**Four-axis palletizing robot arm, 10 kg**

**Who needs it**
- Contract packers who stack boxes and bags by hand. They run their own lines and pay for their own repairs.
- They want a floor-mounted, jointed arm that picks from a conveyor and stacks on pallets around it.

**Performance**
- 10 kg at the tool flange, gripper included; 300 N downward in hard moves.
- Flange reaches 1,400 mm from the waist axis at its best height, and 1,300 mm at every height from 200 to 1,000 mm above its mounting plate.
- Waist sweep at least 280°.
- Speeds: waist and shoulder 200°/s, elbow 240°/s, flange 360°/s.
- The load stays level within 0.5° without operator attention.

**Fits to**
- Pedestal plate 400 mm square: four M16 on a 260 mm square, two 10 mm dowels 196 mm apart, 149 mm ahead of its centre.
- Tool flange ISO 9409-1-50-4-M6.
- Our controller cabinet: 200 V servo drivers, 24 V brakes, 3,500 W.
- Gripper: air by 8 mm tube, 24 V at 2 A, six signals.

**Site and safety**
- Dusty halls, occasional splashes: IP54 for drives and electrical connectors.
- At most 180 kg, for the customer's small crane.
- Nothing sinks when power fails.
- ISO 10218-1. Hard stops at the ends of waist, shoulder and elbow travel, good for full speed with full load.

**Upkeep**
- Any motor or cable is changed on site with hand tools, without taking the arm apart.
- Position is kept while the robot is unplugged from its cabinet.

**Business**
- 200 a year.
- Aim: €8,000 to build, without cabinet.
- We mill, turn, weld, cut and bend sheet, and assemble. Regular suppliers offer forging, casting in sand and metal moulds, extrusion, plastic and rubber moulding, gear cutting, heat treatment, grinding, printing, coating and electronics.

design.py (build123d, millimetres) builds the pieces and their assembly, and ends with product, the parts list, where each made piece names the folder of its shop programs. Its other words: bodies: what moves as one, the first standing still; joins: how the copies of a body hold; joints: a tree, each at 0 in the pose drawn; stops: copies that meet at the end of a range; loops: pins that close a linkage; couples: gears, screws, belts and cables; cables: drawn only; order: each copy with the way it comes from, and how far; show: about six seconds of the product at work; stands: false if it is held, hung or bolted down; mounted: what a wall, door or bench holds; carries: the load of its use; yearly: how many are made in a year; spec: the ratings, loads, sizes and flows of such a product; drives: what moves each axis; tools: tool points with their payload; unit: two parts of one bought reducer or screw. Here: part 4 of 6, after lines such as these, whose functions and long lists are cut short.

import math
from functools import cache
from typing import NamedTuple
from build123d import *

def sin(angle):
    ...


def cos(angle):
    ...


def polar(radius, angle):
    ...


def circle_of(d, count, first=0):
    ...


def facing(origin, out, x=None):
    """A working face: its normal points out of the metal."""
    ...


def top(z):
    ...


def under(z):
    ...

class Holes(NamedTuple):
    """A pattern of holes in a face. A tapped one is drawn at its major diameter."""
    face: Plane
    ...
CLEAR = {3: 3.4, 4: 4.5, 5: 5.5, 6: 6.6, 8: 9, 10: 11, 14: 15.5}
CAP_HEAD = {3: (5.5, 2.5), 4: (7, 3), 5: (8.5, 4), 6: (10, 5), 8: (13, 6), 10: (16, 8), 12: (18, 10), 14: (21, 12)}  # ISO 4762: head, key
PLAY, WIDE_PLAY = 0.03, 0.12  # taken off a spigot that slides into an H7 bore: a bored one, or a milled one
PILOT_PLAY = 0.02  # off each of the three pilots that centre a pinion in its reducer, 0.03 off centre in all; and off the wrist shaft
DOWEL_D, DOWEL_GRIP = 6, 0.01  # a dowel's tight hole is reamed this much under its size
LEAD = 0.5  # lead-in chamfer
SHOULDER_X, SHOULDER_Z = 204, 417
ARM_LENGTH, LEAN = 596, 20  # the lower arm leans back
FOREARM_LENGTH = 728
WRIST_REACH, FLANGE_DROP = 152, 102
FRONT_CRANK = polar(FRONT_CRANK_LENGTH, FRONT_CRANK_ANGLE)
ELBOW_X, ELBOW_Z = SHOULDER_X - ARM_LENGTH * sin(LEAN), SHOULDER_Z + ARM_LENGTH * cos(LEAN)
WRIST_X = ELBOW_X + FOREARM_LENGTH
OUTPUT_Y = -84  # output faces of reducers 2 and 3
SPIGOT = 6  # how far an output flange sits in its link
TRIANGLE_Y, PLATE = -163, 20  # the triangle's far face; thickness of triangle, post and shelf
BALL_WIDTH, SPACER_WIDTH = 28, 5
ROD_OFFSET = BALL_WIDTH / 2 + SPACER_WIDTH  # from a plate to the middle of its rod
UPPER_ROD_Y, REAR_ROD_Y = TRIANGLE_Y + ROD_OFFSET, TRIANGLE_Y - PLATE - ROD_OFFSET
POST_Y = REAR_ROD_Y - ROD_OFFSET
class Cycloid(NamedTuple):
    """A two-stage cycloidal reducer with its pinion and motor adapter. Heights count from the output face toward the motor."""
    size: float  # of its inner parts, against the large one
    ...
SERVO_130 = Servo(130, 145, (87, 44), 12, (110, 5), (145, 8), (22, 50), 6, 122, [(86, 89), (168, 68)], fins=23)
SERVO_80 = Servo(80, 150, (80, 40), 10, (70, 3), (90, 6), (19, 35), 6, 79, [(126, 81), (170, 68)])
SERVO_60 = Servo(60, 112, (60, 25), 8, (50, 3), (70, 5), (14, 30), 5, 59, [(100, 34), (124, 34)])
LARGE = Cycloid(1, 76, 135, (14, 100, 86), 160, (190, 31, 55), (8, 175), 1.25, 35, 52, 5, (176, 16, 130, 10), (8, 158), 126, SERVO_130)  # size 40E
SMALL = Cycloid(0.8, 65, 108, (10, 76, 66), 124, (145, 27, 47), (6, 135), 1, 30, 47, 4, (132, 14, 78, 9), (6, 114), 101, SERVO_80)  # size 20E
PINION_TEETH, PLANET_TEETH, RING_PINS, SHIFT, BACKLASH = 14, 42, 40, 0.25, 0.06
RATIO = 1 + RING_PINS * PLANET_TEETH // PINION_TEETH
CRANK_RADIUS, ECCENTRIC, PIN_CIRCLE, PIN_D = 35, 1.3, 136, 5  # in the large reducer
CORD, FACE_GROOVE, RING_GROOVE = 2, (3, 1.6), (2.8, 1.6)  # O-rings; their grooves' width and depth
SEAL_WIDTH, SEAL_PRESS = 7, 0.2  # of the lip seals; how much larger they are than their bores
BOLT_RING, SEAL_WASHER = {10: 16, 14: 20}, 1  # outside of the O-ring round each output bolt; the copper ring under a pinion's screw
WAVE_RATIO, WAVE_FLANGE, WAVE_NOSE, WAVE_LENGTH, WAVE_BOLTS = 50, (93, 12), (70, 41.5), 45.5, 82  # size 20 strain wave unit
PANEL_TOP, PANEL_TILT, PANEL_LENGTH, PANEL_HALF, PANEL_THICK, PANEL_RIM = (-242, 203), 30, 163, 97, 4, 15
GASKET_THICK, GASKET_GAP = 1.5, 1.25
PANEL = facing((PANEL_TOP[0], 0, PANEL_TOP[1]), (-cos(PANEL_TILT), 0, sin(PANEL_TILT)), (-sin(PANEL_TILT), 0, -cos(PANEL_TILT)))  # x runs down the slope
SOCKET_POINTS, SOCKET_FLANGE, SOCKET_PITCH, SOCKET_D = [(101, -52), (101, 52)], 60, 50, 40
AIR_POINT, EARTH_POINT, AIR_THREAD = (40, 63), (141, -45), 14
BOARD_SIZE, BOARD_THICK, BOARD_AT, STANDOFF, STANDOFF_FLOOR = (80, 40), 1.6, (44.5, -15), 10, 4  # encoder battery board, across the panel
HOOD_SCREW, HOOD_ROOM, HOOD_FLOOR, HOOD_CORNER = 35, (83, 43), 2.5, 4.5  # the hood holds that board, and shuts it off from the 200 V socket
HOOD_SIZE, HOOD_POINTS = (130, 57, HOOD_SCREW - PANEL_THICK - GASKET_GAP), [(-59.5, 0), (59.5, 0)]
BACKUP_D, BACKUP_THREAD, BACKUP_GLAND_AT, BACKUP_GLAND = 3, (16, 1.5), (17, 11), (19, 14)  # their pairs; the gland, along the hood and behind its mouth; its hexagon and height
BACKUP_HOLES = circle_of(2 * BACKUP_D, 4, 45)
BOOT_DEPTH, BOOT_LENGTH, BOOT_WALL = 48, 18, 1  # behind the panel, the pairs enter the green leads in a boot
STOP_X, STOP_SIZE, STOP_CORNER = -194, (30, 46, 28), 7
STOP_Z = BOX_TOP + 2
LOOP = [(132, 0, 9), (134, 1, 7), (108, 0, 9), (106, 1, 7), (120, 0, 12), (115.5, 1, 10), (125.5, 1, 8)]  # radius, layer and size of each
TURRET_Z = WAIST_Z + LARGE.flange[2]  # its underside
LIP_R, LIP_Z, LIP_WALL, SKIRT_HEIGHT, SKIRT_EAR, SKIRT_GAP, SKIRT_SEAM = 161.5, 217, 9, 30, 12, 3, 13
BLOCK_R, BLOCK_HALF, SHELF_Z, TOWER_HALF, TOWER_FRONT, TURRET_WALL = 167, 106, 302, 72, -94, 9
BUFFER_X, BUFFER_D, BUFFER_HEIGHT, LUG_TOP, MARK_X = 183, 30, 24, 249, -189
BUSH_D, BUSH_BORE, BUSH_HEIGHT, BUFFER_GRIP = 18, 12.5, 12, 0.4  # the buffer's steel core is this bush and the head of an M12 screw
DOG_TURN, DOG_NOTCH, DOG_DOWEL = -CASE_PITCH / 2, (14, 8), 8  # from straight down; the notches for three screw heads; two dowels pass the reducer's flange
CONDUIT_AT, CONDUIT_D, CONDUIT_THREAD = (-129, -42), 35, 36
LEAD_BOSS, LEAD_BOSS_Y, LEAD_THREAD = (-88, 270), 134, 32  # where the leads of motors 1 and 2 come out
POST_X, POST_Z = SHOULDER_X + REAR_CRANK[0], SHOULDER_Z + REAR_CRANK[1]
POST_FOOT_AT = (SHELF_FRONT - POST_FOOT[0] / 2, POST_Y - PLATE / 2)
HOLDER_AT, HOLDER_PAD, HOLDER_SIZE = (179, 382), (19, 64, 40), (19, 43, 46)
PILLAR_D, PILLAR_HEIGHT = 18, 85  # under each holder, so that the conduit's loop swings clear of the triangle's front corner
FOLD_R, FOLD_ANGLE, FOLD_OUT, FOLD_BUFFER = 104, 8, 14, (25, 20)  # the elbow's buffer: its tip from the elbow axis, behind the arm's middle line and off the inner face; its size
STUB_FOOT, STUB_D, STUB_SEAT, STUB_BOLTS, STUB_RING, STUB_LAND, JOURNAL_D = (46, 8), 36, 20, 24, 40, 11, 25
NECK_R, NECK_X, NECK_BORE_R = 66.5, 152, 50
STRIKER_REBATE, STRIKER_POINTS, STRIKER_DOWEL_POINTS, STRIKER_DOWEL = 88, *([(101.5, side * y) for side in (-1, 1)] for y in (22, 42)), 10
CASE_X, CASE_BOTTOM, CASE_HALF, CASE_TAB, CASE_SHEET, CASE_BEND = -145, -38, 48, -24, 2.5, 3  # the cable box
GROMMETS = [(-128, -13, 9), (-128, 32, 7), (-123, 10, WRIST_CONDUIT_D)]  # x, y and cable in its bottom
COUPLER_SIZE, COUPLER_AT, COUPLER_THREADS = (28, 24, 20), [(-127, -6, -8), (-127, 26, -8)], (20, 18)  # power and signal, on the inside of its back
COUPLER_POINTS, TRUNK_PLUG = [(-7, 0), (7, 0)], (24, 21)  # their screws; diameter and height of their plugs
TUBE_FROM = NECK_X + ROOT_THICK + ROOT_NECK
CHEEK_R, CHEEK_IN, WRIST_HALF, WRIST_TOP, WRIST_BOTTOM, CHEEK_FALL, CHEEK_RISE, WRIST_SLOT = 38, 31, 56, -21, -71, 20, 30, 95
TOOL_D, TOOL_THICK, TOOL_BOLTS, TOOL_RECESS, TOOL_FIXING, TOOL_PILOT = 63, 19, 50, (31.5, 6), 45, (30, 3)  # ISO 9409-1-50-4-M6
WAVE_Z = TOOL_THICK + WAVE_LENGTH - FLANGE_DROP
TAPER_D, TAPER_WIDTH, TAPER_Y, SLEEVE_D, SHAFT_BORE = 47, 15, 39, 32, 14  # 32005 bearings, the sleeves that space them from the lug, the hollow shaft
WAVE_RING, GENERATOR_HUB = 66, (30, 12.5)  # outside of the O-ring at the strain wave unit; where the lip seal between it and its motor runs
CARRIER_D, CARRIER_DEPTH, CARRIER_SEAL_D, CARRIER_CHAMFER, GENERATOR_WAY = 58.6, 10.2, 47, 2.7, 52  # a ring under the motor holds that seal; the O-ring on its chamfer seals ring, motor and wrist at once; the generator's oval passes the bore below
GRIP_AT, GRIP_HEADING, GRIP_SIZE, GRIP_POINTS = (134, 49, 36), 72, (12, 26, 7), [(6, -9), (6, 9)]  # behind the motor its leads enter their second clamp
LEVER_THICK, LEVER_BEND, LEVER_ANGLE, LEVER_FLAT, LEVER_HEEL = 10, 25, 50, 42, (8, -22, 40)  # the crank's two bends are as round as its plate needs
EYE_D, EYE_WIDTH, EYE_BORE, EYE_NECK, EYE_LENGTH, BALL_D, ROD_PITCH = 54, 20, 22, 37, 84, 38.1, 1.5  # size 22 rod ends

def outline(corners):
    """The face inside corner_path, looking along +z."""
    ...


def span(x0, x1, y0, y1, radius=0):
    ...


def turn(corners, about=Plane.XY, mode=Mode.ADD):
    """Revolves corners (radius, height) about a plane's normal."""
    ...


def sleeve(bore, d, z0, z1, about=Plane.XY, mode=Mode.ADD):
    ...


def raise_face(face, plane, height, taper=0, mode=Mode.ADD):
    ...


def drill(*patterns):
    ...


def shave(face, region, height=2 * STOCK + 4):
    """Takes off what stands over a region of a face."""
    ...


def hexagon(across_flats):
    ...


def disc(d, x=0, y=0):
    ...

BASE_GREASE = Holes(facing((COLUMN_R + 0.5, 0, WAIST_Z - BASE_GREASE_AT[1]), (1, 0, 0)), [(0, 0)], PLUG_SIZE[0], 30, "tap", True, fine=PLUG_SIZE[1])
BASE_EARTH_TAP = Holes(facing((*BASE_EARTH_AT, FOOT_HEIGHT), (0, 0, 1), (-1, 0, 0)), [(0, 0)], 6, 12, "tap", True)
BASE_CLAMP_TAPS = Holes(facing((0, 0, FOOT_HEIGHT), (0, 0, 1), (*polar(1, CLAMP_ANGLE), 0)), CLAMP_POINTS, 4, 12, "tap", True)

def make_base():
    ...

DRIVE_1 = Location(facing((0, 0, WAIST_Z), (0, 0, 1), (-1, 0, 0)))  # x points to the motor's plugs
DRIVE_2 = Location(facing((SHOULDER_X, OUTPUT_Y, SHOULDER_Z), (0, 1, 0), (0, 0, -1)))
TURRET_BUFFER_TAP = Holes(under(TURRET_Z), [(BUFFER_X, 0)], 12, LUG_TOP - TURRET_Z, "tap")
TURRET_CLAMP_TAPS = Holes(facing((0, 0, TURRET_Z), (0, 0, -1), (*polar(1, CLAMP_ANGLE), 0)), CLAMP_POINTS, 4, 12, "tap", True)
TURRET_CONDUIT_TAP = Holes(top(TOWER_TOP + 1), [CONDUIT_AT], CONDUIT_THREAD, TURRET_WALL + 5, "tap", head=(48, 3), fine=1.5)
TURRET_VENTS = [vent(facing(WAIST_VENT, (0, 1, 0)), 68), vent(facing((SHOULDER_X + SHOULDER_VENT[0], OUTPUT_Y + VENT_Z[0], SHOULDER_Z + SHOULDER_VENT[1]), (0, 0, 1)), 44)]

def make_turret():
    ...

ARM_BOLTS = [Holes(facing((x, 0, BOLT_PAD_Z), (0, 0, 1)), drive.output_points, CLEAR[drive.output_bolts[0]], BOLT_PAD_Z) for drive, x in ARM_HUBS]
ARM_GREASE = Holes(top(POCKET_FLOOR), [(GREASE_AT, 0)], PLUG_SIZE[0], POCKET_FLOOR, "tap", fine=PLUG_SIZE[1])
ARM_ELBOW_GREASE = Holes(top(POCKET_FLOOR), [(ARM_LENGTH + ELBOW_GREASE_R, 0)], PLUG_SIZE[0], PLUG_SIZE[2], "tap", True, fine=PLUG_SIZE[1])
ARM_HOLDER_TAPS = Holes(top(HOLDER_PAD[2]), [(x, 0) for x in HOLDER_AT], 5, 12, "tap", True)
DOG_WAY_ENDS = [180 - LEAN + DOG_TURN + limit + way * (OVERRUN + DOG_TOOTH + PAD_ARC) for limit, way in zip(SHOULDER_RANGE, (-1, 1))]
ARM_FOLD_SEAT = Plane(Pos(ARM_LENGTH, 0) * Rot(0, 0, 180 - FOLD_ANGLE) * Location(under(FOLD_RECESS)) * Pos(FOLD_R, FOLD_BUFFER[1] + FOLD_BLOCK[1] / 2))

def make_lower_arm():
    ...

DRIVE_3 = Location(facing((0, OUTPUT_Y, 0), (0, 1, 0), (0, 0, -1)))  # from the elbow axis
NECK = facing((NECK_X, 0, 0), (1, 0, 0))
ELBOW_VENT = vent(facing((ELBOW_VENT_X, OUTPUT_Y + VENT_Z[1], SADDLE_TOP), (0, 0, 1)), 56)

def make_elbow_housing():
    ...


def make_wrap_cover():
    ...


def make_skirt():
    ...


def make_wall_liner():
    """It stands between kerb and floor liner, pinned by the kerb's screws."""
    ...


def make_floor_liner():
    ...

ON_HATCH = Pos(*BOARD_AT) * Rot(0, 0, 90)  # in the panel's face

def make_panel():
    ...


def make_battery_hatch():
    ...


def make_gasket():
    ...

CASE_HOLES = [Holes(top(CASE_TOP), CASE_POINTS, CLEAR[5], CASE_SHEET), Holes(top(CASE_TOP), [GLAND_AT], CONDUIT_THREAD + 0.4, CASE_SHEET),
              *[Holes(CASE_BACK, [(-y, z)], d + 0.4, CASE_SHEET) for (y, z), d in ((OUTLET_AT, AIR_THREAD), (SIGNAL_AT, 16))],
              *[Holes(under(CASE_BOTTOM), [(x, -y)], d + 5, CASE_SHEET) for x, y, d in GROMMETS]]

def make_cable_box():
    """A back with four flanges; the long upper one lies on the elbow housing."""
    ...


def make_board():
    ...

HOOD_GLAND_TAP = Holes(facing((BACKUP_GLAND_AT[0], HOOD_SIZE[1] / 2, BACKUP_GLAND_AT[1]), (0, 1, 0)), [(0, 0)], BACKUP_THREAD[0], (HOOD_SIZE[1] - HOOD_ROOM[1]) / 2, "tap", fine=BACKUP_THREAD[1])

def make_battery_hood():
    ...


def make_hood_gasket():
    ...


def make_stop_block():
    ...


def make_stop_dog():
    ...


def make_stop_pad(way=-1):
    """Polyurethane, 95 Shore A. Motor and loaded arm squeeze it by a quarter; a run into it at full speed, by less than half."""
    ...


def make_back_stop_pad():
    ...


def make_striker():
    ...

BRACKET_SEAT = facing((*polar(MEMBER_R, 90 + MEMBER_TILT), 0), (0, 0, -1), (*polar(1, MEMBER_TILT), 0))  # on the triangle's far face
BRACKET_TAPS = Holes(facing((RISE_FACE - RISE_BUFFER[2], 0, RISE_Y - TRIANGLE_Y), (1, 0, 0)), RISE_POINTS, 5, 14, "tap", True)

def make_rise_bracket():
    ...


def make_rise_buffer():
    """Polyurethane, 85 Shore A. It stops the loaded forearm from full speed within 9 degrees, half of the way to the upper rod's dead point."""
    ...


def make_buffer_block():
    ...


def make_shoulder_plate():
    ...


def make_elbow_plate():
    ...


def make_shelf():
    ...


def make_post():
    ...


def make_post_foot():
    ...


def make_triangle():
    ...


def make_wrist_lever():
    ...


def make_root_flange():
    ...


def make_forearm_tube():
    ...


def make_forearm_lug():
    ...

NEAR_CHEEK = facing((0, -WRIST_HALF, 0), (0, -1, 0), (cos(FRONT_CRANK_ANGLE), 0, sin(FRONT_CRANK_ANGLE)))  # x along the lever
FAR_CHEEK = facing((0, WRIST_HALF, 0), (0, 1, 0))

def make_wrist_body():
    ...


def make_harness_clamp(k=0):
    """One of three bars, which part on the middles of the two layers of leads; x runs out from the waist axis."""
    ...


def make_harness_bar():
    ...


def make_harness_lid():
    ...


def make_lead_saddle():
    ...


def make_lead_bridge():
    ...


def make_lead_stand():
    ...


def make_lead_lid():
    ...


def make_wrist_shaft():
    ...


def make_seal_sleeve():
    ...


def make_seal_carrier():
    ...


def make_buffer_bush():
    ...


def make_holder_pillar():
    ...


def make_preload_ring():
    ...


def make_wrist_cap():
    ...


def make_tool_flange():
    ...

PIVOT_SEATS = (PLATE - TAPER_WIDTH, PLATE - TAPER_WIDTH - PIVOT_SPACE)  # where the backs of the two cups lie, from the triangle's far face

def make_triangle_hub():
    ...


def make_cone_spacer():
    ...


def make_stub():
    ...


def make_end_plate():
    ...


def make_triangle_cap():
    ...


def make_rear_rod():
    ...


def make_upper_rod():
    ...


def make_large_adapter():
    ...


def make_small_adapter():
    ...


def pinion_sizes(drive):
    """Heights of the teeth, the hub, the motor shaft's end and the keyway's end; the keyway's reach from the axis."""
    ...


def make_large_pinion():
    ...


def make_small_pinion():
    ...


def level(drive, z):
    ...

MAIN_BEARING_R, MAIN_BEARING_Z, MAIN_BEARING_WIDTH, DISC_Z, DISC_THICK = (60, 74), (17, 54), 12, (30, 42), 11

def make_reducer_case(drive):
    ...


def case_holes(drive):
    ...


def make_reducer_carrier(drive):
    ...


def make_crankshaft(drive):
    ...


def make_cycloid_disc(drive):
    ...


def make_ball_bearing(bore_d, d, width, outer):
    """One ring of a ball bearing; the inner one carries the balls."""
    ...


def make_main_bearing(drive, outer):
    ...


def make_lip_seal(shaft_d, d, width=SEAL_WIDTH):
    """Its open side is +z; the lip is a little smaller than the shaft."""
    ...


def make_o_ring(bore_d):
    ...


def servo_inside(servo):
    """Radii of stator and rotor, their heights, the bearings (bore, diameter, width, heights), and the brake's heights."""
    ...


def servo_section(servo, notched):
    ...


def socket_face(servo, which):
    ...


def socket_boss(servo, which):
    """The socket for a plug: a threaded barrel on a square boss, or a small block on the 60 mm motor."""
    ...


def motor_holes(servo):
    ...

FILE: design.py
def make_motor_frame(servo):
    stator_r, _, _, (bore_d, bearing_d, width, (front, rear)), _ = servo_inside(servo)
    clear = bore_d / 2 + 0.5
    with BuildPart() as frame:
        raise_face(servo_section(servo, False), top(0), servo.flange)
        raise_face(servo_section(servo, True), top(servo.flange), servo.body - servo.flange)
        turn([(0, 0), (0, -servo.pilot[1]), (servo.pilot[0] / 2 - PILOT_PLAY / 2, -servo.pilot[1], -LEAD), (servo.pilot[0] / 2 - PILOT_PLAY / 2, 0)])
        socket_boss(servo, 0)
        turn([(0, -servo.pilot[1]), (clear, -servo.pilot[1]), (clear, front - 1), (clear + 4, front - 1), (clear + 4, front), (bearing_d / 2, front), (bearing_d / 2, front + width + 1), (stator_r, front + width + 1), (stator_r, rear - 1),
              (bearing_d / 2, rear - 1), (bearing_d / 2, rear + width), (clear + 4, rear + width), (clear + 4, rear + width + 3), (stator_r, rear + width + 3), (stator_r, servo.body - 2), (clear, servo.body - 2), (clear, servo.body), (0, servo.body)], mode=Mode.SUBTRACT)
        drill(motor_holes(servo))
    return frame.part


def make_encoder_cap(servo):
    width, length = servo.cap
    with BuildPart() as cap:
        raise_face(servo_section(servo, True) if width == servo.frame else span(-width / 2, width / 2, -width / 2, width / 2, 8), top(servo.body), length)
        if width < servo.frame:
            fillet(cap.faces().sort_by(Axis.Z)[-1].edges(), 2)
        socket_boss(servo, 1)
        sleeve(0, width * 0.8, servo.body, servo.body + length - 3, mode=Mode.SUBTRACT)
    return cap.part


def make_stator(servo):
    stator_r, rotor_r, (low, high), _, _ = servo_inside(servo)
    with BuildPart() as stator:  # the stack, with its end windings
        turn([(rotor_r + 0.6, low + 5), (rotor_r + 2, low + 5), (rotor_r + 2, low - 4, 2), (stator_r - 3, low - 4, 2), (stator_r - 3, low + 5), (stator_r, low + 5),
              (stator_r, high - 5), (stator_r - 3, high - 5), (stator_r - 3, high + 4, 2), (rotor_r + 2, high + 4, 2), (rotor_r + 2, high - 5), (rotor_r + 0.6, high - 5)])
    return stator.part


def shaft_tap(servo):
    return Holes(under(-servo.shaft[1]), [(0, 0)], 5 if servo is SERVO_130 else 4, 14, "tap")


def key_span(servo):
    return -min(servo.shaft[1] - 6, 36), -servo.pilot[1] - 5


def make_rotor(servo):
    _, rotor_r, (low, high), (bore_d, _, width, (front, rear)), _ = servo_inside(servo)
    (shaft_d, shaft), seat, end = servo.shaft, bore_d / 2, servo.body + servo.cap[1] / 2
    with BuildPart() as rotor:
        turn([(0, -shaft), (shaft_d / 2 - 0.01, -shaft, -LEAD), (shaft_d / 2 - 0.01, -servo.pilot[1]), (seat, -servo.pilot[1]), (seat, front + width), (seat + 2, front + width), (seat + 2, low + 5), (rotor_r, low + 5), (rotor_r, high - 5),
              (seat + 2, high - 5), (seat + 2, rear), (seat, rear), (seat, servo.body - 2), (4.5, servo.body - 2), (4.5, end), (0, end)])
        raise_face(span(-servo.key / 2 + 0.01, servo.key / 2 - 0.01, *key_span(servo), servo.key / 2 - 0.02), facing((shaft_d / 2 - 3, 0, 0), (1, 0, 0)), 5.2)  # its parallel key
        drill(shaft_tap(servo))
    return rotor.part


def make_motor_bearing(servo, outer):
    return make_ball_bearing(*servo_inside(servo)[3][:3], outer)


def make_brake(servo):
    """Magnet, armature and back plate, round the friction disc."""
    stator_r, _, _, (bore_d, *_), (low, high) = servo_inside(servo)
    r, hole = stator_r - 3, bore_d / 2 + 4
    with BuildPart() as brake:
        turn([(hole, low), (r, low), (r, high), (hole, high), (hole, high - 2), (r - 3, high - 2), (r - 3, high - 5.4), (hole, high - 5.4)])
    return brake.part


def make_brake_disc(servo):
    stator_r, _, _, (bore_d, *_), (_, high) = servo_inside(servo)
    with BuildPart() as plate:
        turn([(bore_d / 2, high - 8), (bore_d / 2 + 3, high - 8), (bore_d / 2 + 3, high - 5.2), (stator_r - 7, high - 5.2), (stator_r - 7, high - 2.2), (bore_d / 2, high - 2.2)])
    return plate.part


def make_encoder(servo):
    z, r, height = servo.body, min(servo.cap[0] * 0.36, 26), servo.cap[1] / 2 + 5
    with BuildPart() as encoder:
        turn([(r - 4, z), (r, z), (r, z + height, -1), (0, z + height), (0, z + height - 4), (4.55, z + height - 4), (4.55, z + 2), (r - 4, z + 2)])
    return encoder.part


PLUG_THREADS, SMALL_PLUG_THREADS = (30, 27), (12, 8)  # power and encoder differ, so that they cannot be crossed
PLUG_D, PLUG_BEND, PLUG_RUN, PLUG_OUT = 32, 22, 39, 66


def make_angled_plug(thread):
    """Screws on a socket along -z; the lead leaves along +x."""
    with BuildPart() as plug:
        with BuildLine() as path:
            FilletPolyline((0, 0, 23), (0, 0, PLUG_RUN + PLUG_BEND), (PLUG_BEND + 6, 0, PLUG_RUN + PLUG_BEND), radius=PLUG_BEND)
        sweep(top(23) * disc(PLUG_D), path.line)
        turn([(thread / 2, 1), (18.5, 1, -1), (18.5, 11), (17, 11), (17, 14), (18.5, 14), (18.5, 24, -1), (0, 24), (0, 14), (thread / 2, 14)])
        turn([(0, PLUG_BEND + 3), (18, PLUG_BEND + 3, -1), (18, PLUG_BEND + 16, -1), (13, PLUG_BEND + 16), (13, PLUG_BEND + 22), (8.5, PLUG_BEND + 22), (7.5, PLUG_OUT), (0, PLUG_OUT)], facing((0, 0, PLUG_RUN + PLUG_BEND), (1, 0, 0)))
    return plug.part


def make_small_plug(thread):
    """Screws on a socket along -z; the lead leaves along +x."""
    with BuildPart() as plug:
        turn([(thread / 2, 1), (thread / 2 + 1.5, 1), (thread / 2 + 1.5, 22, -2), (0, 22), (0, 8), (thread / 2, 8)])
        turn([(0, 0), (thread / 2 - 0.5, 0), (thread / 4 + 1.5, 20), (0, 20)], facing((0, 0, 15), (1, 0, 0)))
    return plug.part


# ================================================================ bought: strain wave unit, hanging from z = 0
WAVE_HOLES = Holes(under(-WAVE_FLANGE[1]), circle_of(WAVE_BOLTS, 6), CLEAR[5], WAVE_FLANGE[1])
WAVE_TAPS = Holes(under(-WAVE_LENGTH), circle_of(TOOL_FIXING, 8, 22.5), 5, 9.5, "tap")
WAVE_CUP_R, WAVE_HUB_R, WAVE_RACE_Z = 25.4, 27, -35
WAVE_WEB = [WRIST_TOP - SERVO_60.shaft[1] - WAVE_Z - thick for thick in (3, 0)]


def roller_race(grow):
    return [(WAVE_HUB_R + 1.5 + a * (3 + grow), WAVE_RACE_Z + b * (3 + grow)) for a, b in ((1, 0), (0, 1), (-1, 0), (0, -1))]


def make_wave_housing():
    """The circular spline and the crossed roller bearing's outer ring, with its ring of screws."""
    r, nose, low = WAVE_FLANGE[0] / 2 - PLAY / 2, WAVE_NOSE[0] / 2, -WAVE_NOSE[1]
    with BuildPart() as housing:
        turn([(WAVE_CUP_R + 0.1, 0), (r, 0, -LEAD), (r, -WAVE_FLANGE[1], -LEAD), (nose, -WAVE_FLANGE[1]), (nose, low, -LEAD), (WAVE_HUB_R + 2, low), (WAVE_HUB_R + 2, -WAVE_FLANGE[1]), (WAVE_CUP_R + 0.1, -WAVE_FLANGE[1])])
        turn(roller_race(0.03), mode=Mode.SUBTRACT)
        with BuildSketch(under(low)):
            with PolarLocations(nose - 2.7, 12):
                Circle(2.2)
        extrude(amount=2.5)
        drill(WAVE_HOLES)
    return housing.part


def make_flexspline():
    """The cup with the output hub and the crossed rollers."""
    with BuildPart() as cup:
        turn([(WAVE_CUP_R - 0.8, -1), (WAVE_CUP_R, -1), (WAVE_CUP_R, -29), (WAVE_HUB_R, -29), (WAVE_HUB_R, -WAVE_LENGTH, -LEAD), (TOOL_PILOT[0] / 2, -WAVE_LENGTH, -LEAD), (TOOL_PILOT[0] / 2, TOOL_PILOT[1] + 1 - WAVE_LENGTH),
              (0, TOOL_PILOT[1] + 1 - WAVE_LENGTH), (0, -28), (WAVE_CUP_R - 0.8, -28)])
        turn(roller_race(0))
        drill(WAVE_TAPS)
    return cup.part


def make_wave_generator():
    """Keyed on the motor's shaft, and screwed to its end."""
    r, floor, hub_r, hub_top = SERVO_60.shaft[0] / 2, WAVE_WEB[1], GENERATOR_HUB[0] / 2, GENERATOR_HUB[1]
    with BuildPart() as generator:
        turn([(r, hub_top, -LEAD), (hub_r - 1.4, hub_top), (hub_r, hub_top - 3), (hub_r, -2), (WAVE_CUP_R - 0.85, -2), (WAVE_CUP_R - 0.85, -10, -LEAD), (12, -10), (12, WAVE_WEB[0]), (CLEAR[4] / 2, WAVE_WEB[0]), (CLEAR[4] / 2, floor), (r, floor)])
        raise_face(span(0, r + 2.3, -SERVO_60.key / 2, SERVO_60.key / 2), top(floor), hub_top - floor, mode=Mode.SUBTRACT)
    return generator.part


# ================================================================ bought: bearings, rod ends, fittings and screws
def make_taper_cup():
    with BuildPart() as cup:  # 32005; its back lies on z = 0
        turn([(18.75, 0), (TAPER_D / 2, 0, -0.5), (TAPER_D / 2, 11.5), (22.05, 11.5)])
    return cup.part


def make_taper_cone():
    with BuildPart() as cone:  # with its rollers
        turn([(JOURNAL_D / 2, 0), (15, 0), (15, 1.5), (19.15, 1.5), (22.16, 12), (17.5, 13.2), (17.5, TAPER_WIDTH), (JOURNAL_D / 2, TAPER_WIDTH, -0.5)])
    return cone.part


def make_rod_eye():
    """The ball's bore runs along z, the stud along +x."""
    neck = Vector(EYE_NECK, EYE_BORE / 2 + 0.2)
    touch = polar(EYE_D / 2, math.degrees(math.atan2(neck.Y, neck.X) + math.acos(EYE_D / 2 / neck.length)))
    with BuildPart() as eye:
        with BuildSketch():
            with BuildLine():
                Polyline(touch, neck, (neck.X, -neck.Y), (touch[0], -touch[1]))
                ThreePointArc((touch[0], -touch[1]), (-EYE_D / 2, 0), touch)
            make_face()
        extrude(amount=EYE_WIDTH / 2, both=True)
        chamfer([edge for edge in eye.edges() if abs(edge.center().Z) > 1 and edge.center().X < EYE_NECK - 1], 1)
        turn([(0, EYE_NECK - 6), (EYE_WIDTH / 2 - 1, EYE_NECK - 6), (EYE_BORE / 2, EYE_NECK + 0.5), (EYE_BORE / 2, EYE_LENGTH, -1), (0, EYE_LENGTH)], Plane.YZ)
        Sphere(BALL_D / 2 + 0.03, mode=Mode.SUBTRACT)
    return eye.part


def make_rod_ball():
    with BuildPart() as ball:
        Sphere(BALL_D / 2)
        Box(BALL_D + 1, BALL_D + 1, BALL_WIDTH, mode=Mode.INTERSECT)
        Cylinder(EYE_BORE / 2, BALL_WIDTH, mode=Mode.SUBTRACT)
    return ball.part


def make_nut(thread, across_flats, height):
    with BuildPart() as nut:
        extrude(hexagon(across_flats), height)
        corner = across_flats / 2 / cos(30) + 0.01
        edge = min(across_flats / 16, height / 4)
        turn([(thread / 2, 0), (corner, 0, -edge), (corner, height, -edge), (thread / 2, height)], mode=Mode.INTERSECT)
    return nut.part


def make_lock_nut():
    with BuildPart() as nut:  # ISO 10511 M3, with its nylon ring
        add(make_nut(3, 5.5, 2.4))
        turn([(1.5, 2.4), (2.6, 2.4), (2.6, 4, -0.4), (1.5, 4)])
    return nut.part


def make_standoff():
    with BuildPart() as standoff:  # blind, so that its thread lets no water through the panel
        turn([(0, 0), (2.11, 0), (2.11, STANDOFF), (1.5, STANDOFF), (1.5, STANDOFF_FLOOR), (0, STANDOFF_FLOOR)])
    return standoff.part


def make_stud(d, length):
    with BuildPart() as stud:  # threaded rod
        turn([(0, -length), (d / 2, -length, -0.12 * d), (d / 2, 0), (0, 0)])
    return stud.part


@cache
def make_screw(d, length, kind="cap"):
    """Cap (ISO 4762), button (ISO 7380), countersunk (ISO 10642) or set screw (ISO 4026)."""
    r, (head, key) = d / 2, CAP_HEAD[d]
    crown, height = {"cap": ([(r, 0), (head / 2, 0), (head / 2, d, -0.1 * d), (0, d)], d), "button": ([(r, 0), (0.9 * d, 0), (0.9 * d, 0.1 * d), (0.7 * d, 0.38 * d), (0.42 * d, 0.55 * d), (0, 0.55 * d)], 0.55 * d),
                     "sunk": ([(r, -0.62 * d), (1.12 * d, 0), (0, 0)], 0), "set": ([(r, 0), (0, 0)], 0)}[kind]
    with BuildPart() as screw:
        turn([(0, -length), (r, -length, -min(0.12 * d, 0.6)), *crown])
        raise_face(hexagon(key if kind == "cap" else 0.6 * d - 0.8 * (kind == "set")), top(height), -0.5 * d, mode=Mode.SUBTRACT)
    return screw.part


def make_plain_ring(bore_d, d, height, lead=0):
    with BuildPart() as ring:
        turn([(bore_d / 2, 0), (d / 2, 0, -lead), (d / 2, height, -lead), (bore_d / 2, height)])
    return ring.part


def make_stud_buffer():
    d, height = FOLD_BUFFER
    with BuildPart() as buffer:  # polyurethane on a steel plate with an M6 stud
        turn([(0, -10), (3, -10, -0.6), (3, 0), (d / 2, 0), (d / 2, height, 1.5), (0, height)])
    return buffer.part


HOLDER_AXIS = 25  # the conduit's middle over the holder's foot
CONDUIT_Z = HOLDER_PAD[2] + PILLAR_HEIGHT + HOLDER_AXIS  # and over the lower arm's inner face


def make_holder(lid):
    """The conduit holder's foot, or the lid that snaps on it."""
    length, width, height = HOLDER_SIZE
    with BuildPart() as holder:
        extrude(Plane.YZ * outline([(-width / 2, 0), (width / 2, 0), (width / 2, height, 9), (-width / 2, height, 9)]), length / 2, both=True)
        sleeve(0, CONDUIT_D + 0.4, -length, length, facing((0, 0, HOLDER_AXIS), (1, 0, 0)), Mode.SUBTRACT)
        seam = [(width / 2 - 1.6, HOLDER_AXIS), (width / 2 - 1.6, HOLDER_AXIS - 10), (width / 2 - 2.2, HOLDER_AXIS - 10), (width / 2 - 1.6, HOLDER_AXIS - 13), (width, HOLDER_AXIS - 13), (width, height)]  # a barbed leg on each side
        extrude(Plane.YZ * outline(seam + [(-y, z) for y, z in seam[::-1]]), length, both=True, mode=Mode.INTERSECT if lid else Mode.SUBTRACT)
        if not lid:
            drill(Holes(top(HOLDER_AXIS), [(0, 0)], CLEAR[5], HOLDER_AXIS, head=(10.5, HOLDER_AXIS - 4)))
    return holder.part


def make_gland(thread, across_flats, height, holes, shank=12):
    """A cable or conduit gland with its thread along -z; holes are (diameter, x, y)."""
    with BuildPart() as gland:
        extrude(hexagon(across_flats), height * 0.7)
        turn([(0, -shank), (thread / 2, -shank, -0.8), (thread / 2, 0), (across_flats / 2 - 1, 0), (across_flats / 2 - 1, height, -2), (0, height)])
        for hole in holes:
            raise_face(disc(*hole), top(-shank), shank + height, mode=Mode.SUBTRACT)
    return gland.part


def make_bulkhead(thread, across_flats, height):
    """A panel fitting for 8 mm air tube, or a sensor socket."""
    with BuildPart() as fitting:
        extrude(hexagon(across_flats), 6)
        turn([(0, -18), (thread / 2, -18, -0.6), (thread / 2, 0), (thread / 2 + 0.5, 0), (thread / 2 + 0.5, height - 5), (thread / 2 - 2, height - 5), (thread / 2 - 2, height - 3), (thread / 2 - 1, height - 3), (thread / 2 - 1, height), (0, height)])
        sleeve(0, 8, -18, height, mode=Mode.SUBTRACT)
    return fitting.part


CONDUIT_RISE, CONDUIT_OUT = 37, 30


def make_conduit_elbow():
    """Its thread points along -z; the conduit leaves along +x."""
    with BuildPart() as elbow:
        with BuildLine() as path:
            FilletPolyline((0, 0, 6), (0, 0, CONDUIT_RISE), (CONDUIT_OUT, 0, CONDUIT_RISE), radius=24)
        sweep(top(6) * disc(44), path.line)
        turn([(0, -11), (CONDUIT_THREAD / 2, -11, -0.8), (CONDUIT_THREAD / 2, 0), (23, 0), (23, 7, -1), (0, 7)])
        sweep(top(6) * disc(30), path.line, mode=Mode.SUBTRACT)
        sleeve(0, 30, -11, 6, mode=Mode.SUBTRACT)
        sleeve(0, CONDUIT_D, CONDUIT_OUT - 5, CONDUIT_OUT, facing((0, 0, CONDUIT_RISE), (1, 0, 0)), Mode.SUBTRACT)
    return elbow.part


def make_grommet(d):
    with BuildPart() as grommet:
        turn([(d / 2, -1.5), (d / 2 + 4.5, -1.5, -0.6), (d / 2 + 4.5, 0), (d / 2 + 2.5, 0), (d / 2 + 2.5, CASE_SHEET), (d / 2 + 3.3, CASE_SHEET), (d / 2 + 2.3, CASE_SHEET + 2), (d / 2, CASE_SHEET + 2)])
    return grommet.part


COUPLER_BACK = CASE_X + CASE_SHEET - COUPLER_AT[0][0]
COUPLER_TAPS = Holes(facing((COUPLER_BACK, 0, COUPLER_SIZE[2] / 2), (-1, 0, 0)), COUPLER_POINTS, 3, 7, "tap")


def make_coupler(thread):
    """The leads enter it from below; the trunk's plug screws on its barrel."""
    length, width, height = COUPLER_SIZE
    with BuildPart() as coupler:
        raise_face(span(COUPLER_BACK, COUPLER_BACK + length, -width / 2, width / 2, 2), top(0), height)
        sleeve(0, thread, height, height + 8)
        drill(COUPLER_TAPS)
    return coupler.part


def make_trunk_plug(thread):
    d, height = TRUNK_PLUG
    with BuildPart() as plug:
        turn([(thread / 2, 1), (d / 2, 1, -LEAD), (d / 2, 12), (d / 2 - 4, height), (0, height), (0, 8), (thread / 2, 8)])
    return plug.part


def boot_points(d, pairs):
    return [polar((d + BACKUP_D + BOOT_WALL) / 2, 32 * (k - (pairs - 1) / 2)) for k in range(pairs)]


def make_boot(d, pairs):
    """Shrunk on a green lead along -z; the backup pairs enter the lead's jacket inside it."""
    with BuildPart() as boot:
        with BuildSketch():
            add([disc(d + 2 * BOOT_WALL), *[disc(BACKUP_D + 2 * BOOT_WALL, *point) for point in boot_points(d, pairs)]])
            Circle(d / 2, mode=Mode.SUBTRACT)
        extrude(amount=-BOOT_LENGTH)
        drill(Holes(top(0), boot_points(d, pairs), BACKUP_D, BOOT_LENGTH / 2))
    return boot.part


TERMINAL_RING, TERMINAL_BARREL, LOCK_WASHER = 0.8, (4.9, 10, 21.5), 1.6


def make_earth_lug():
    """Crimp ring terminal M6; the wire leaves along +x."""
    d, start, end = TERMINAL_BARREL
    with BuildPart() as lug:
        with BuildSketch():
            Circle(6)
            add(span(0, start + 1, -1.7, 1.7))
            Circle(3.2, mode=Mode.SUBTRACT)
        extrude(amount=TERMINAL_RING)
        sleeve(2.4, d, start, end, facing((0, 0, 2), (1, 0, 0)))
    return lug.part


def make_panel_socket():
    with BuildPart() as socket:
        extrude(span(-SOCKET_FLANGE / 2, SOCKET_FLANGE / 2, -SOCKET_FLANGE / 2, SOCKET_FLANGE / 2, 5), 2.5)
        turn([(0, -20), (SOCKET_D / 2, -20, -1), (SOCKET_D / 2, 0), (21, 0), (21, 24, -0.8), (18, 24), (18, 10), (0, 10)])
        drill(Holes(top(2.5), circle_of(SOCKET_PITCH * math.sqrt(2), 4, 45), CLEAR[4], 2.5))
    return socket.part


def make_main_plug():
    """With the stub of the cable to the cabinet."""
    with BuildPart() as plug:
        turn([(0, 10), (18, 10), (18, 24), (21, 24), (21, 9), (25, 9, -1), (25, 27, -1), (22, 27), (22, 42), (14, 76), (12, 76), (12, 78), (13, 78), (13, 86), (10, 86), (10, 131), (0, 131)])
        with BuildSketch(top(9.5)):  # the coupling nut's flutes
            with PolarLocations(25.6, 24):
                Circle(1.3)
        extrude(amount=17, mode=Mode.SUBTRACT)
        with Locations((0, 0, 82)):  # the cable clamp's ears
            Box(40, 9, 8)
        for side in (-1, 1):  # and their slotted screws
            face = facing((side * 16.5, -4.5, 82), (0, -1, 0))
            turn([(0, 0), (3, 0), (3, 2.4, 1), (0, 2.4)], face)
            shave(face.offset(1.4), span(-4, 4, -0.4, 0.4), 2)
    return plug.part


# ================================================================ where things lie
def side_view(x, y, z, angle=0):
    """A frame whose z points to -y, with its x turned up by angle."""
    return Location(facing((x, y, z), (0, -1, 0), (cos(angle), 0, sin(angle))))


FLIP = Rot(180, 0, 0)
ELBOW, WRIST = Pos(ELBOW_X, 0, ELBOW_Z), Pos(WRIST_X, 0, ELBOW_Z)

ARM = side_view(SHOULDER_X, OUTPUT_Y + SPIGOT, SHOULDER_Z, 90 + LEAN)
STUB = ARM * Pos(ARM_LENGTH, 0, STUB_SEAT)
TRIANGLE = side_view(ELBOW_X, TRIANGLE_Y, ELBOW_Z)
POST = side_view(POST_X, POST_Y, POST_Z)
POST_FOOT_PLACE = Pos(*POST_FOOT_AT, SHELF_Z + PLATE)
LEVER = WRIST * Location(NEAR_CHEEK)
ROOT = ELBOW * Location(NECK)
TUBE = ROOT * Pos(0, 0, TUBE_FROM - NECK_X)
WAVE = WRIST * Pos(WRIST_REACH, 0, WAVE_Z)
TOOL = WRIST * Pos(WRIST_REACH, 0, -FLANGE_DROP)
SKIRT = Pos(0, 0, TURRET_Z - SKIRT_HEIGHT) * Rot(0, 0, SKIRT_SEAM)
STOP = Pos(STOP_X, 0, STOP_Z)
PANEL_PLACE = Location(PANEL)
HATCH = PANEL_PLACE * ON_HATCH
HOOD = HATCH * Pos(0, 0, -PANEL_THICK - GASKET_GAP) * FLIP
BOARD = HOOD * Pos(0, 0, HOOD_SIZE[2] - STANDOFF) * FLIP  # the cell faces the hatch
HOOD_GLAND = HOOD * HOOD_GLAND_TAP.seats()[0]
WAIST_BUFFER = TURRET_BUFFER_TAP.seats()[0]
DOG = DRIVE_2 * Location(under(LARGE.flange[1])) * Rot(0, 0, DOG_TURN)
PADS = [ARM * Rot(0, 0, end) for end in DOG_WAY_ENDS]
BRACKET = TRIANGLE * Location(BRACKET_SEAT)
RISE_PLACE = BRACKET * Location(BRACKET_TAPS.face)
PIVOT_BEARINGS = [TRIANGLE * Pos(0, 0, PIVOT_SEATS[1]) * FLIP, TRIANGLE * Pos(0, 0, PIVOT_SEATS[0])]
CLAMPS = [Location(taps.face) for taps in (BASE_CLAMP_TAPS, TURRET_CLAMP_TAPS)]
LARGE_CASE_SEATS = [DRIVE_1 * seat for seat in case_holes(LARGE).seats()] + [DRIVE_2 * seat for seat in case_holes(LARGE).seats()[2:-3]]
FOLD = ARM * Location(ARM_FOLD_SEAT)
BOLT_PLATES = [[ARM * Location(holes.face) * Rot(0, 0, turned) for turned in (0, 180)] for holes in ARM_BOLTS]
COUPLERS = [ELBOW * Pos(*point) for point in COUPLER_AT]
TRUNK_PLUGS = [place * Pos(0, 0, COUPLER_SIZE[2]) for place in COUPLERS]
SOCKETS = [PANEL_PLACE * Pos(*point) for point in SOCKET_POINTS]
SOCKET_S, (SIGNAL_Y, POWER_Y) = SOCKET_POINTS[0][0], (y for _, y in SOCKET_POINTS)
GREEN_LEADS = [(SOCKET_S - 9, SIGNAL_Y - 6), (SOCKET_S - 9, SIGNAL_Y + 6), (SOCKET_S + 7, SIGNAL_Y)]  # where those of encoders 1 and 2, and the signal trunk, leave their socket
BOOTS = [PANEL_PLACE * Pos(*point, -BOOT_DEPTH) * Rot(0, 0, turned) for point, turned in zip(GREEN_LEADS, (180, 180, 90))]
CONDUIT_ELBOW = TURRET_CONDUIT_TAP.seats()[0] * Rot(0, 0, 215)
PILLARS = [ARM * seat for seat in ARM_HOLDER_TAPS.seats()]
HOLDERS = [place * Pos(0, 0, PILLAR_HEIGHT) for place in PILLARS]
CHEEKS = [WRIST * Location(face) for face in (NEAR_CHEEK, FAR_CHEEK)]
GLAND, OUTLET, SIGNAL_SOCKET = (ELBOW * holes.seats()[0] for holes in CASE_HOLES[1:4])
EARTH_STUD = PANEL_PLACE * Pos(*EARTH_POINT, -PANEL_THICK) * FLIP * Rot(0, 0, -90)  # behind the panel
BASE_EARTH = BASE_EARTH_TAP.seats()[0]
EARTH_LUGS = [EARTH_STUD * Pos(0, 0, LOCK_WASHER), EARTH_STUD * Pos(0, 0, LOCK_WASHER + TERMINAL_RING) * Rot(0, 0, -32), BASE_EARTH * Pos(0, 0, LOCK_WASHER)]
AIR_INLET = PANEL_PLACE * Pos(*AIR_POINT)
GROMMET_PLACES = [ELBOW * Pos(x, y, CASE_BOTTOM) for x, y, _ in GROMMETS]
GREASE_PLUGS = [*BASE_GREASE.seats(-1), *[ARM * seat for seat in ARM_GREASE.seats() + ARM_ELBOW_GREASE.seats()],  # the inlets of waist, shoulder and elbow, then their vents
                *[Location(passage.face) for passage, _ in TURRET_VENTS], ELBOW * Location(ELBOW_VENT[0].face)]
LEAD_HOLES = list(zip((9, 7, 9, 7), circle_of(16, 4, 45)))


class Stage(NamedTuple):
    """A cycloidal drive in its place; angle is that of its carrier in its case."""
    drive: Cycloid
    case: Location
    angle: float

    def at(self, z):
        return self.case * Pos(0, 0, z)

    @property
    def carrier(self):
        return self.case * Rot(0, 0, self.angle)

    @property
    def bolt_rings(self):
        return [self.carrier * Pos(x, y, -FACE_GROOVE[1] / 2) for x, y in self.drive.output_points]

    @property
    def cranks(self):
        return [self.carrier * Pos(side * CRANK_RADIUS * self.drive.size, 0) * Rot(0, 0, -RING_PINS * self.angle) for side in (1, -1)]

    @property
    def discs(self):
        orbit = [polar(ECCENTRIC * self.drive.size, half - RING_PINS * self.angle) for half in (0, 180)]
        return [self.carrier * Pos(x, y, level(self.drive, z)) * Rot(0, 0, half) for (x, y), z, half in zip(orbit, DISC_Z, (0, 180))]

    @property
    def bearings(self):
        return [self.at(level(self.drive, z)) for z in MAIN_BEARING_Z]

    @property
    def pinion(self):
        return self.case * Rot(0, 0, RATIO * self.angle)

    @property
    def pinion_end(self):
        return self.pinion * Location(under(pinion_sizes(self.drive)[0][0]))

    @property
    def motor(self):
        return self.at(self.drive.motor_z)

    @property
    def rotor(self):
        return self.pinion * Pos(0, 0, self.drive.motor_z)

    @property
    def spigot_end(self):
        return self.drive.adapter_z - self.drive.adapter[3]


WAIST_STAGE, SHOULDER_STAGE, ELBOW_STAGE = Stage(LARGE, DRIVE_1, 0), Stage(LARGE, DRIVE_2, 180 - LEAN), Stage(SMALL, ELBOW * DRIVE_3, 180 - LEAN)
LARGE_STAGES = [WAIST_STAGE, SHOULDER_STAGE]
WRIST_MOTOR = WRIST * Pos(WRIST_REACH, 0, WRIST_TOP) * Rot(0, 0, 90)


def motor_bearings(motor, servo):
    return [motor * Pos(0, 0, z) for z in servo_inside(servo)[3][3]]


def plugs(motor, servo, turns):
    """Power and encoder plug, each turned so that its lead points the right way."""
    return [motor * Location(socket_face(servo, which)) * Rot(0, 0, turned) for which, turned in enumerate(turns)]


PLUGS = [*plugs(WAIST_STAGE.motor, SERVO_130, (180, 205)), *plugs(SHOULDER_STAGE.motor, SERVO_130, (0, 0)), *plugs(ELBOW_STAGE.motor, SERVO_80, (0, 0))]
WRIST_PLUGS = plugs(WRIST_MOTOR, SERVO_60, (-GRIP_HEADING, -60))

# The four rod joints, from the middle of each ball: z points to the plate, x along the rod.
REAR_ROD = side_view(POST_X, REAR_ROD_Y, POST_Z, 90 + LEAN)
UPPER_ROD = side_view(ELBOW_X + FRONT_CRANK[0], UPPER_ROD_Y, ELBOW_Z + FRONT_CRANK[1])
EYES = [REAR_ROD, REAR_ROD * Pos(ARM_LENGTH, 0) * Rot(0, 180, 0), UPPER_ROD, UPPER_ROD * Pos(FOREARM_LENGTH, 0) * Rot(0, 180, 0)]
PINS = [eye * Pos(0, 0, -BALL_WIDTH / 2) for eye in EYES]
PIN_CAPS = [eye * Pos(0, 0, ROD_OFFSET + plate) for eye, plate in zip(EYES, (PLATE, PLATE, PLATE, LEVER_THICK))]
ALONG_X = Location(Plane.YZ)


if __name__ == "__main__":
    # base
    base = make_base()
    wrap_cover = make_wrap_cover()
    cap_m4x8 = make_screw(4, 8)
    cap_m4x14 = make_screw(4, 14)
    wall_liner = make_wall_liner()
    floor_liner = make_floor_liner()
    sunk_m4x20 = make_screw(4, 20, "sunk")
    stop_block = make_stop_block()
    cap_m8x35 = make_screw(8, 35)
    dowel_6x20 = make_plain_ring(0, DOWEL_D, 20, 0.6)
    gasket = make_gasket()
    panel = make_panel()
    sunk_m4x12 = make_screw(4, 12, "sunk")
    panel_socket = make_panel_socket()
    main_plug = make_main_plug()
    air_fitting = make_bulkhead(AIR_THREAD, 17, 17)
    air_nut = make_nut(AIR_THREAD, 17, 4)
    cap_m6x16 = make_screw(6, 16)
    earth_washer = make_plain_ring(6.4, 12, 1.6)
    earth_lock_washer = make_plain_ring(6.1, 11.8, LOCK_WASHER)
    earth_lug = make_earth_lug()
    earth_nut = make_nut(6, 10, 5.2)
    cap_m6x12 = make_screw(6, 12)
    standoff = make_standoff()
    battery_board = make_board()
    cap_m3x6 = make_screw(3, 6)
    hood_gasket = make_hood_gasket()
    battery_hood = make_battery_hood()
    hood_gland = make_gland(BACKUP_THREAD[0], *BACKUP_GLAND, [(BACKUP_D, *point) for point in BACKUP_HOLES], 6)
    encoder_boot = make_boot(LOOP[1][2], 1)
    trunk_boot = make_boot(LOOP[5][2], 2)
    battery_hatch = make_battery_hatch()
    hood_screw = make_screw(4, HOOD_SCREW)
    harness_clamp = make_harness_clamp()
    harness_bar = make_harness_bar()
    harness_lid = make_harness_lid()
    cap_m4x55 = make_screw(4, 55)
    set_m10x8 = make_screw(10, 8, "set")

    # waist and shoulder drives
    large_reducer_case = make_reducer_case(LARGE)
    large_reducer_carrier = make_reducer_carrier(LARGE)
    large_crankshaft = make_crankshaft(LARGE)
    large_cycloid_disc = make_cycloid_disc(LARGE)
    large_main_bearing_outer = make_main_bearing(LARGE, True)
    large_main_bearing_inner = make_main_bearing(LARGE, False)
    large_output_seal = make_lip_seal(LARGE.output_d, 2 * MAIN_BEARING_R[1])
    large_face_o_ring = make_o_ring(LARGE.groove[1] - 2 * CORD)
    large_bolt_o_ring = make_o_ring(BOLT_RING[14] - 2 * CORD)
    large_case_o_ring = make_o_ring(156)
    cap_m8x40 = make_screw(8, 40)
    cap_m14x40 = make_screw(14, 40)
    large_adapter = make_large_adapter()
    large_adapter_o_ring = make_o_ring(126)
    large_motor_o_ring = make_o_ring(SERVO_130.ring - 2 * CORD)
    large_input_seal = make_lip_seal(LARGE.hub_d, LARGE.seal_d + SEAL_PRESS)
    cap_m8x20 = make_screw(8, 20)
    large_pinion = make_large_pinion()
    large_pinion_seal = make_plain_ring(5.2, 9, SEAL_WASHER)
    cap_m5x80 = make_screw(5, 80)
    large_motor_frame = make_motor_frame(SERVO_130)
    large_encoder_cap = make_encoder_cap(SERVO_130)
    large_motor_stator = make_stator(SERVO_130)
    large_motor_rotor = make_rotor(SERVO_130)
    large_motor_bearing_outer = make_motor_bearing(SERVO_130, True)
    large_motor_bearing_inner = make_motor_bearing(SERVO_130, False)
    large_brake = make_brake(SERVO_130)
    large_brake_disc = make_brake_disc(SERVO_130)
    large_encoder = make_encoder(SERVO_130)
    cap_m8x25 = make_screw(8, 25)
    motor_plug = make_angled_plug(PLUG_THREADS[0])
    encoder_plug = make_angled_plug(PLUG_THREADS[1])

    # turret
    turret = make_turret()
    skirt = make_skirt()
    cap_m3x10 = make_screw(3, 10)
    lock_nut_m3 = make_lock_nut()
    buffer = make_plain_ring(BUSH_D - BUFFER_GRIP, BUFFER_D, BUFFER_HEIGHT, 1)
    buffer_bush = make_buffer_bush()
    cap_m12x25 = make_screw(12, 25)
    stop_dog = make_stop_dog()
    cap_m8x55 = make_screw(8, 55)
    cap_m8x110 = make_screw(8, 110)
    dog_dowel = make_plain_ring(0, DOG_DOWEL, 50, 0.8)
    dowel_6x30 = make_plain_ring(0, DOWEL_D, 30, 0.6)
    conduit_elbow = make_conduit_elbow()
    lead_gland = make_gland(LEAD_THREAD, 36, 20, [(d, *point) for d, point in LEAD_HOLES])
    shelf = make_shelf()
    cap_m10x35 = make_screw(10, 35)
    post_foot = make_post_foot()
    post = make_post()
    cap_m10x30 = make_screw(10, 30)

    # lower arm
    lower_arm = make_lower_arm()
    shoulder_plate = make_shoulder_plate()
    elbow_plate = make_elbow_plate()
    cap_m14x45 = make_screw(14, 45)
    cap_m10x40 = make_screw(10, 40)
    stop_pad = make_stop_pad()
    back_stop_pad = make_back_stop_pad()
    button_m5x20 = make_screw(5, 20, "button")
    buffer_block = make_buffer_block()
    elbow_buffer = make_stud_buffer()
    stub = make_stub()
    stub_o_ring = make_o_ring(STUB_RING - 2 * CORD)
    cap_m6x20 = make_screw(6, 20)
    stud_m5x20 = make_stud(5, 20)
    holder_pillar = make_holder_pillar()
    conduit_holder = make_holder(False)
    holder_lid = make_holder(True)
    button_m5x12 = make_screw(5, 12, "button")

    # elbow drive
    small_reducer_case = make_reducer_case(SMALL)
    small_reducer_carrier = make_reducer_carrier(SMALL)
    small_crankshaft = make_crankshaft(SMALL)
    small_cycloid_disc = make_cycloid_disc(SMALL)
    small_main_bearing_outer = make_main_bearing(SMALL, True)
    small_main_bearing_inner = make_main_bearing(SMALL, False)
    small_output_seal = make_lip_seal(SMALL.output_d, 2 * MAIN_BEARING_R[1] * SMALL.size)
    small_face_o_ring = make_o_ring(SMALL.groove[1] - 2 * CORD)
    small_bolt_o_ring = make_o_ring(BOLT_RING[10] - 2 * CORD)
    small_case_o_ring = make_o_ring(120)
    cap_m6x30 = make_screw(6, 30)
    small_adapter = make_small_adapter()
    small_adapter_o_ring = make_o_ring(74)
    elbow_motor_o_ring = make_o_ring(SERVO_80.ring - 2 * CORD)
    small_input_seal = make_lip_seal(SMALL.hub_d, SMALL.seal_d + SEAL_PRESS)
    small_pinion = make_small_pinion()
    small_pinion_seal = make_plain_ring(4.2, 8, SEAL_WASHER)
    cap_m4x70 = make_screw(4, 70)
    elbow_motor_frame = make_motor_frame(SERVO_80)
    elbow_encoder_cap = make_encoder_cap(SERVO_80)
    elbow_motor_stator = make_stator(SERVO_80)
    elbow_motor_rotor = make_rotor(SERVO_80)
    elbow_motor_bearing_outer = make_motor_bearing(SERVO_80, True)
    elbow_motor_bearing_inner = make_motor_bearing(SERVO_80, False)
    elbow_brake = make_brake(SERVO_80)
    elbow_brake_disc = make_brake_disc(SERVO_80)
    elbow_encoder = make_encoder(SERVO_80)

    # elbow housing and forearm
    elbow_housing = make_elbow_housing()
    striker = make_striker()
    striker_dowel = make_plain_ring(0, STRIKER_DOWEL, 32, 1)
    cable_box = make_cable_box()
    button_m5x10 = make_screw(5, 10, "button")
    conduit_gland = make_gland(CONDUIT_THREAD, 43, 30, [(30, 0, 0)])
    gland_nut = make_nut(CONDUIT_THREAD, 41, 5)
    tool_socket = make_bulkhead(16, 19, 17)
    socket_nut = make_nut(16, 19, 4)
    power_grommet = make_grommet(GROMMETS[0][2])
    encoder_grommet = make_grommet(GROMMETS[1][2])
    conduit_grommet = make_grommet(GROMMETS[2][2])
    power_coupler = make_coupler(COUPLER_THREADS[0])
    signal_coupler = make_coupler(COUPLER_THREADS[1])
    power_trunk_plug = make_trunk_plug(COUPLER_THREADS[0])
    signal_trunk_plug = make_trunk_plug(COUPLER_THREADS[1])
    sunk_m3x8 = make_screw(3, 8, "sunk")
    root_flange = make_root_flange()
    cap_m8x30 = make_screw(8, 30)
    forearm_tube = make_forearm_tube()
    forearm_lug = make_forearm_lug()
    cap_m5x20 = make_screw(5, 20)
    wrist_shaft = make_wrist_shaft()
    cap_m6x25 = make_screw(6, 25)
    seal_sleeve = make_seal_sleeve()
    lead_saddle = make_lead_saddle()
    lead_bridge = make_lead_bridge()
    sunk_m4x16 = make_screw(4, 16, "sunk")

    # wrist
    wrist_body = make_wrist_body()
    taper_cup = make_taper_cup()
    taper_cone = make_taper_cone()
    pivot_seal = make_lip_seal(SLEEVE_D, TAPER_D + SEAL_PRESS)
    lead_stand = make_lead_stand()
    lead_lid = make_lead_lid()
    cap_m3x25 = make_screw(3, 25)
    preload_ring = make_preload_ring()
    wrist_cap = make_wrist_cap()
    wrist_lever = make_wrist_lever()
    cap_m4x20 = make_screw(4, 20)
    dowel_8x20 = make_plain_ring(0, 8, 20, 0.8)
    circular_spline = make_wave_housing()
    flexspline = make_flexspline()
    wave_generator = make_wave_generator()
    wave_o_ring = make_o_ring(WAVE_RING - 2 * CORD)
    seal_carrier = make_seal_carrier()
    wave_input_seal = make_lip_seal(GENERATOR_HUB[0], CARRIER_SEAL_D + SEAL_PRESS)
    wrist_motor_o_ring = make_o_ring(SERVO_60.ring - 2 * CORD)
    set_m6x6 = make_screw(6, 6, "set")
    cap_m4x12 = make_screw(4, 12)
    tool_flange = make_tool_flange()
    wrist_motor_frame = make_motor_frame(SERVO_60)
    wrist_encoder_cap = make_encoder_cap(SERVO_60)
    wrist_motor_stator = make_stator(SERVO_60)
    wrist_motor_rotor = make_rotor(SERVO_60)
    wrist_motor_bearing_outer = make_motor_bearing(SERVO_60, True)
    wrist_motor_bearing_inner = make_motor_bearing(SERVO_60, False)
    wrist_brake = make_brake(SERVO_60)
    wrist_brake_disc = make_brake_disc(SERVO_60)
    wrist_encoder = make_encoder(SERVO_60)
    cap_m5x16 = make_screw(5, 16)
    wrist_plug = make_small_plug(SMALL_PLUG_THREADS[0])
    wrist_encoder_plug = make_small_plug(SMALL_PLUG_THREADS[1])

    # levelling links
    triangle = make_triangle()
    triangle_hub = make_triangle_hub()
    cap_m5x40 = make_screw(5, 40)
    cone_spacer = make_cone_spacer()
    rise_bracket = make_rise_bracket()
    rise_buffer = make_rise_buffer()
    end_plate = make_end_plate()
    sunk_m6x20 = make_screw(6, 20, "sunk")
    triangle_cap = make_triangle_cap()
    rear_rod = make_rear_rod()
    upper_rod = make_upper_rod()
    left_rod_eye = make_rod_eye()
    left_rod_ball = make_rod_ball()
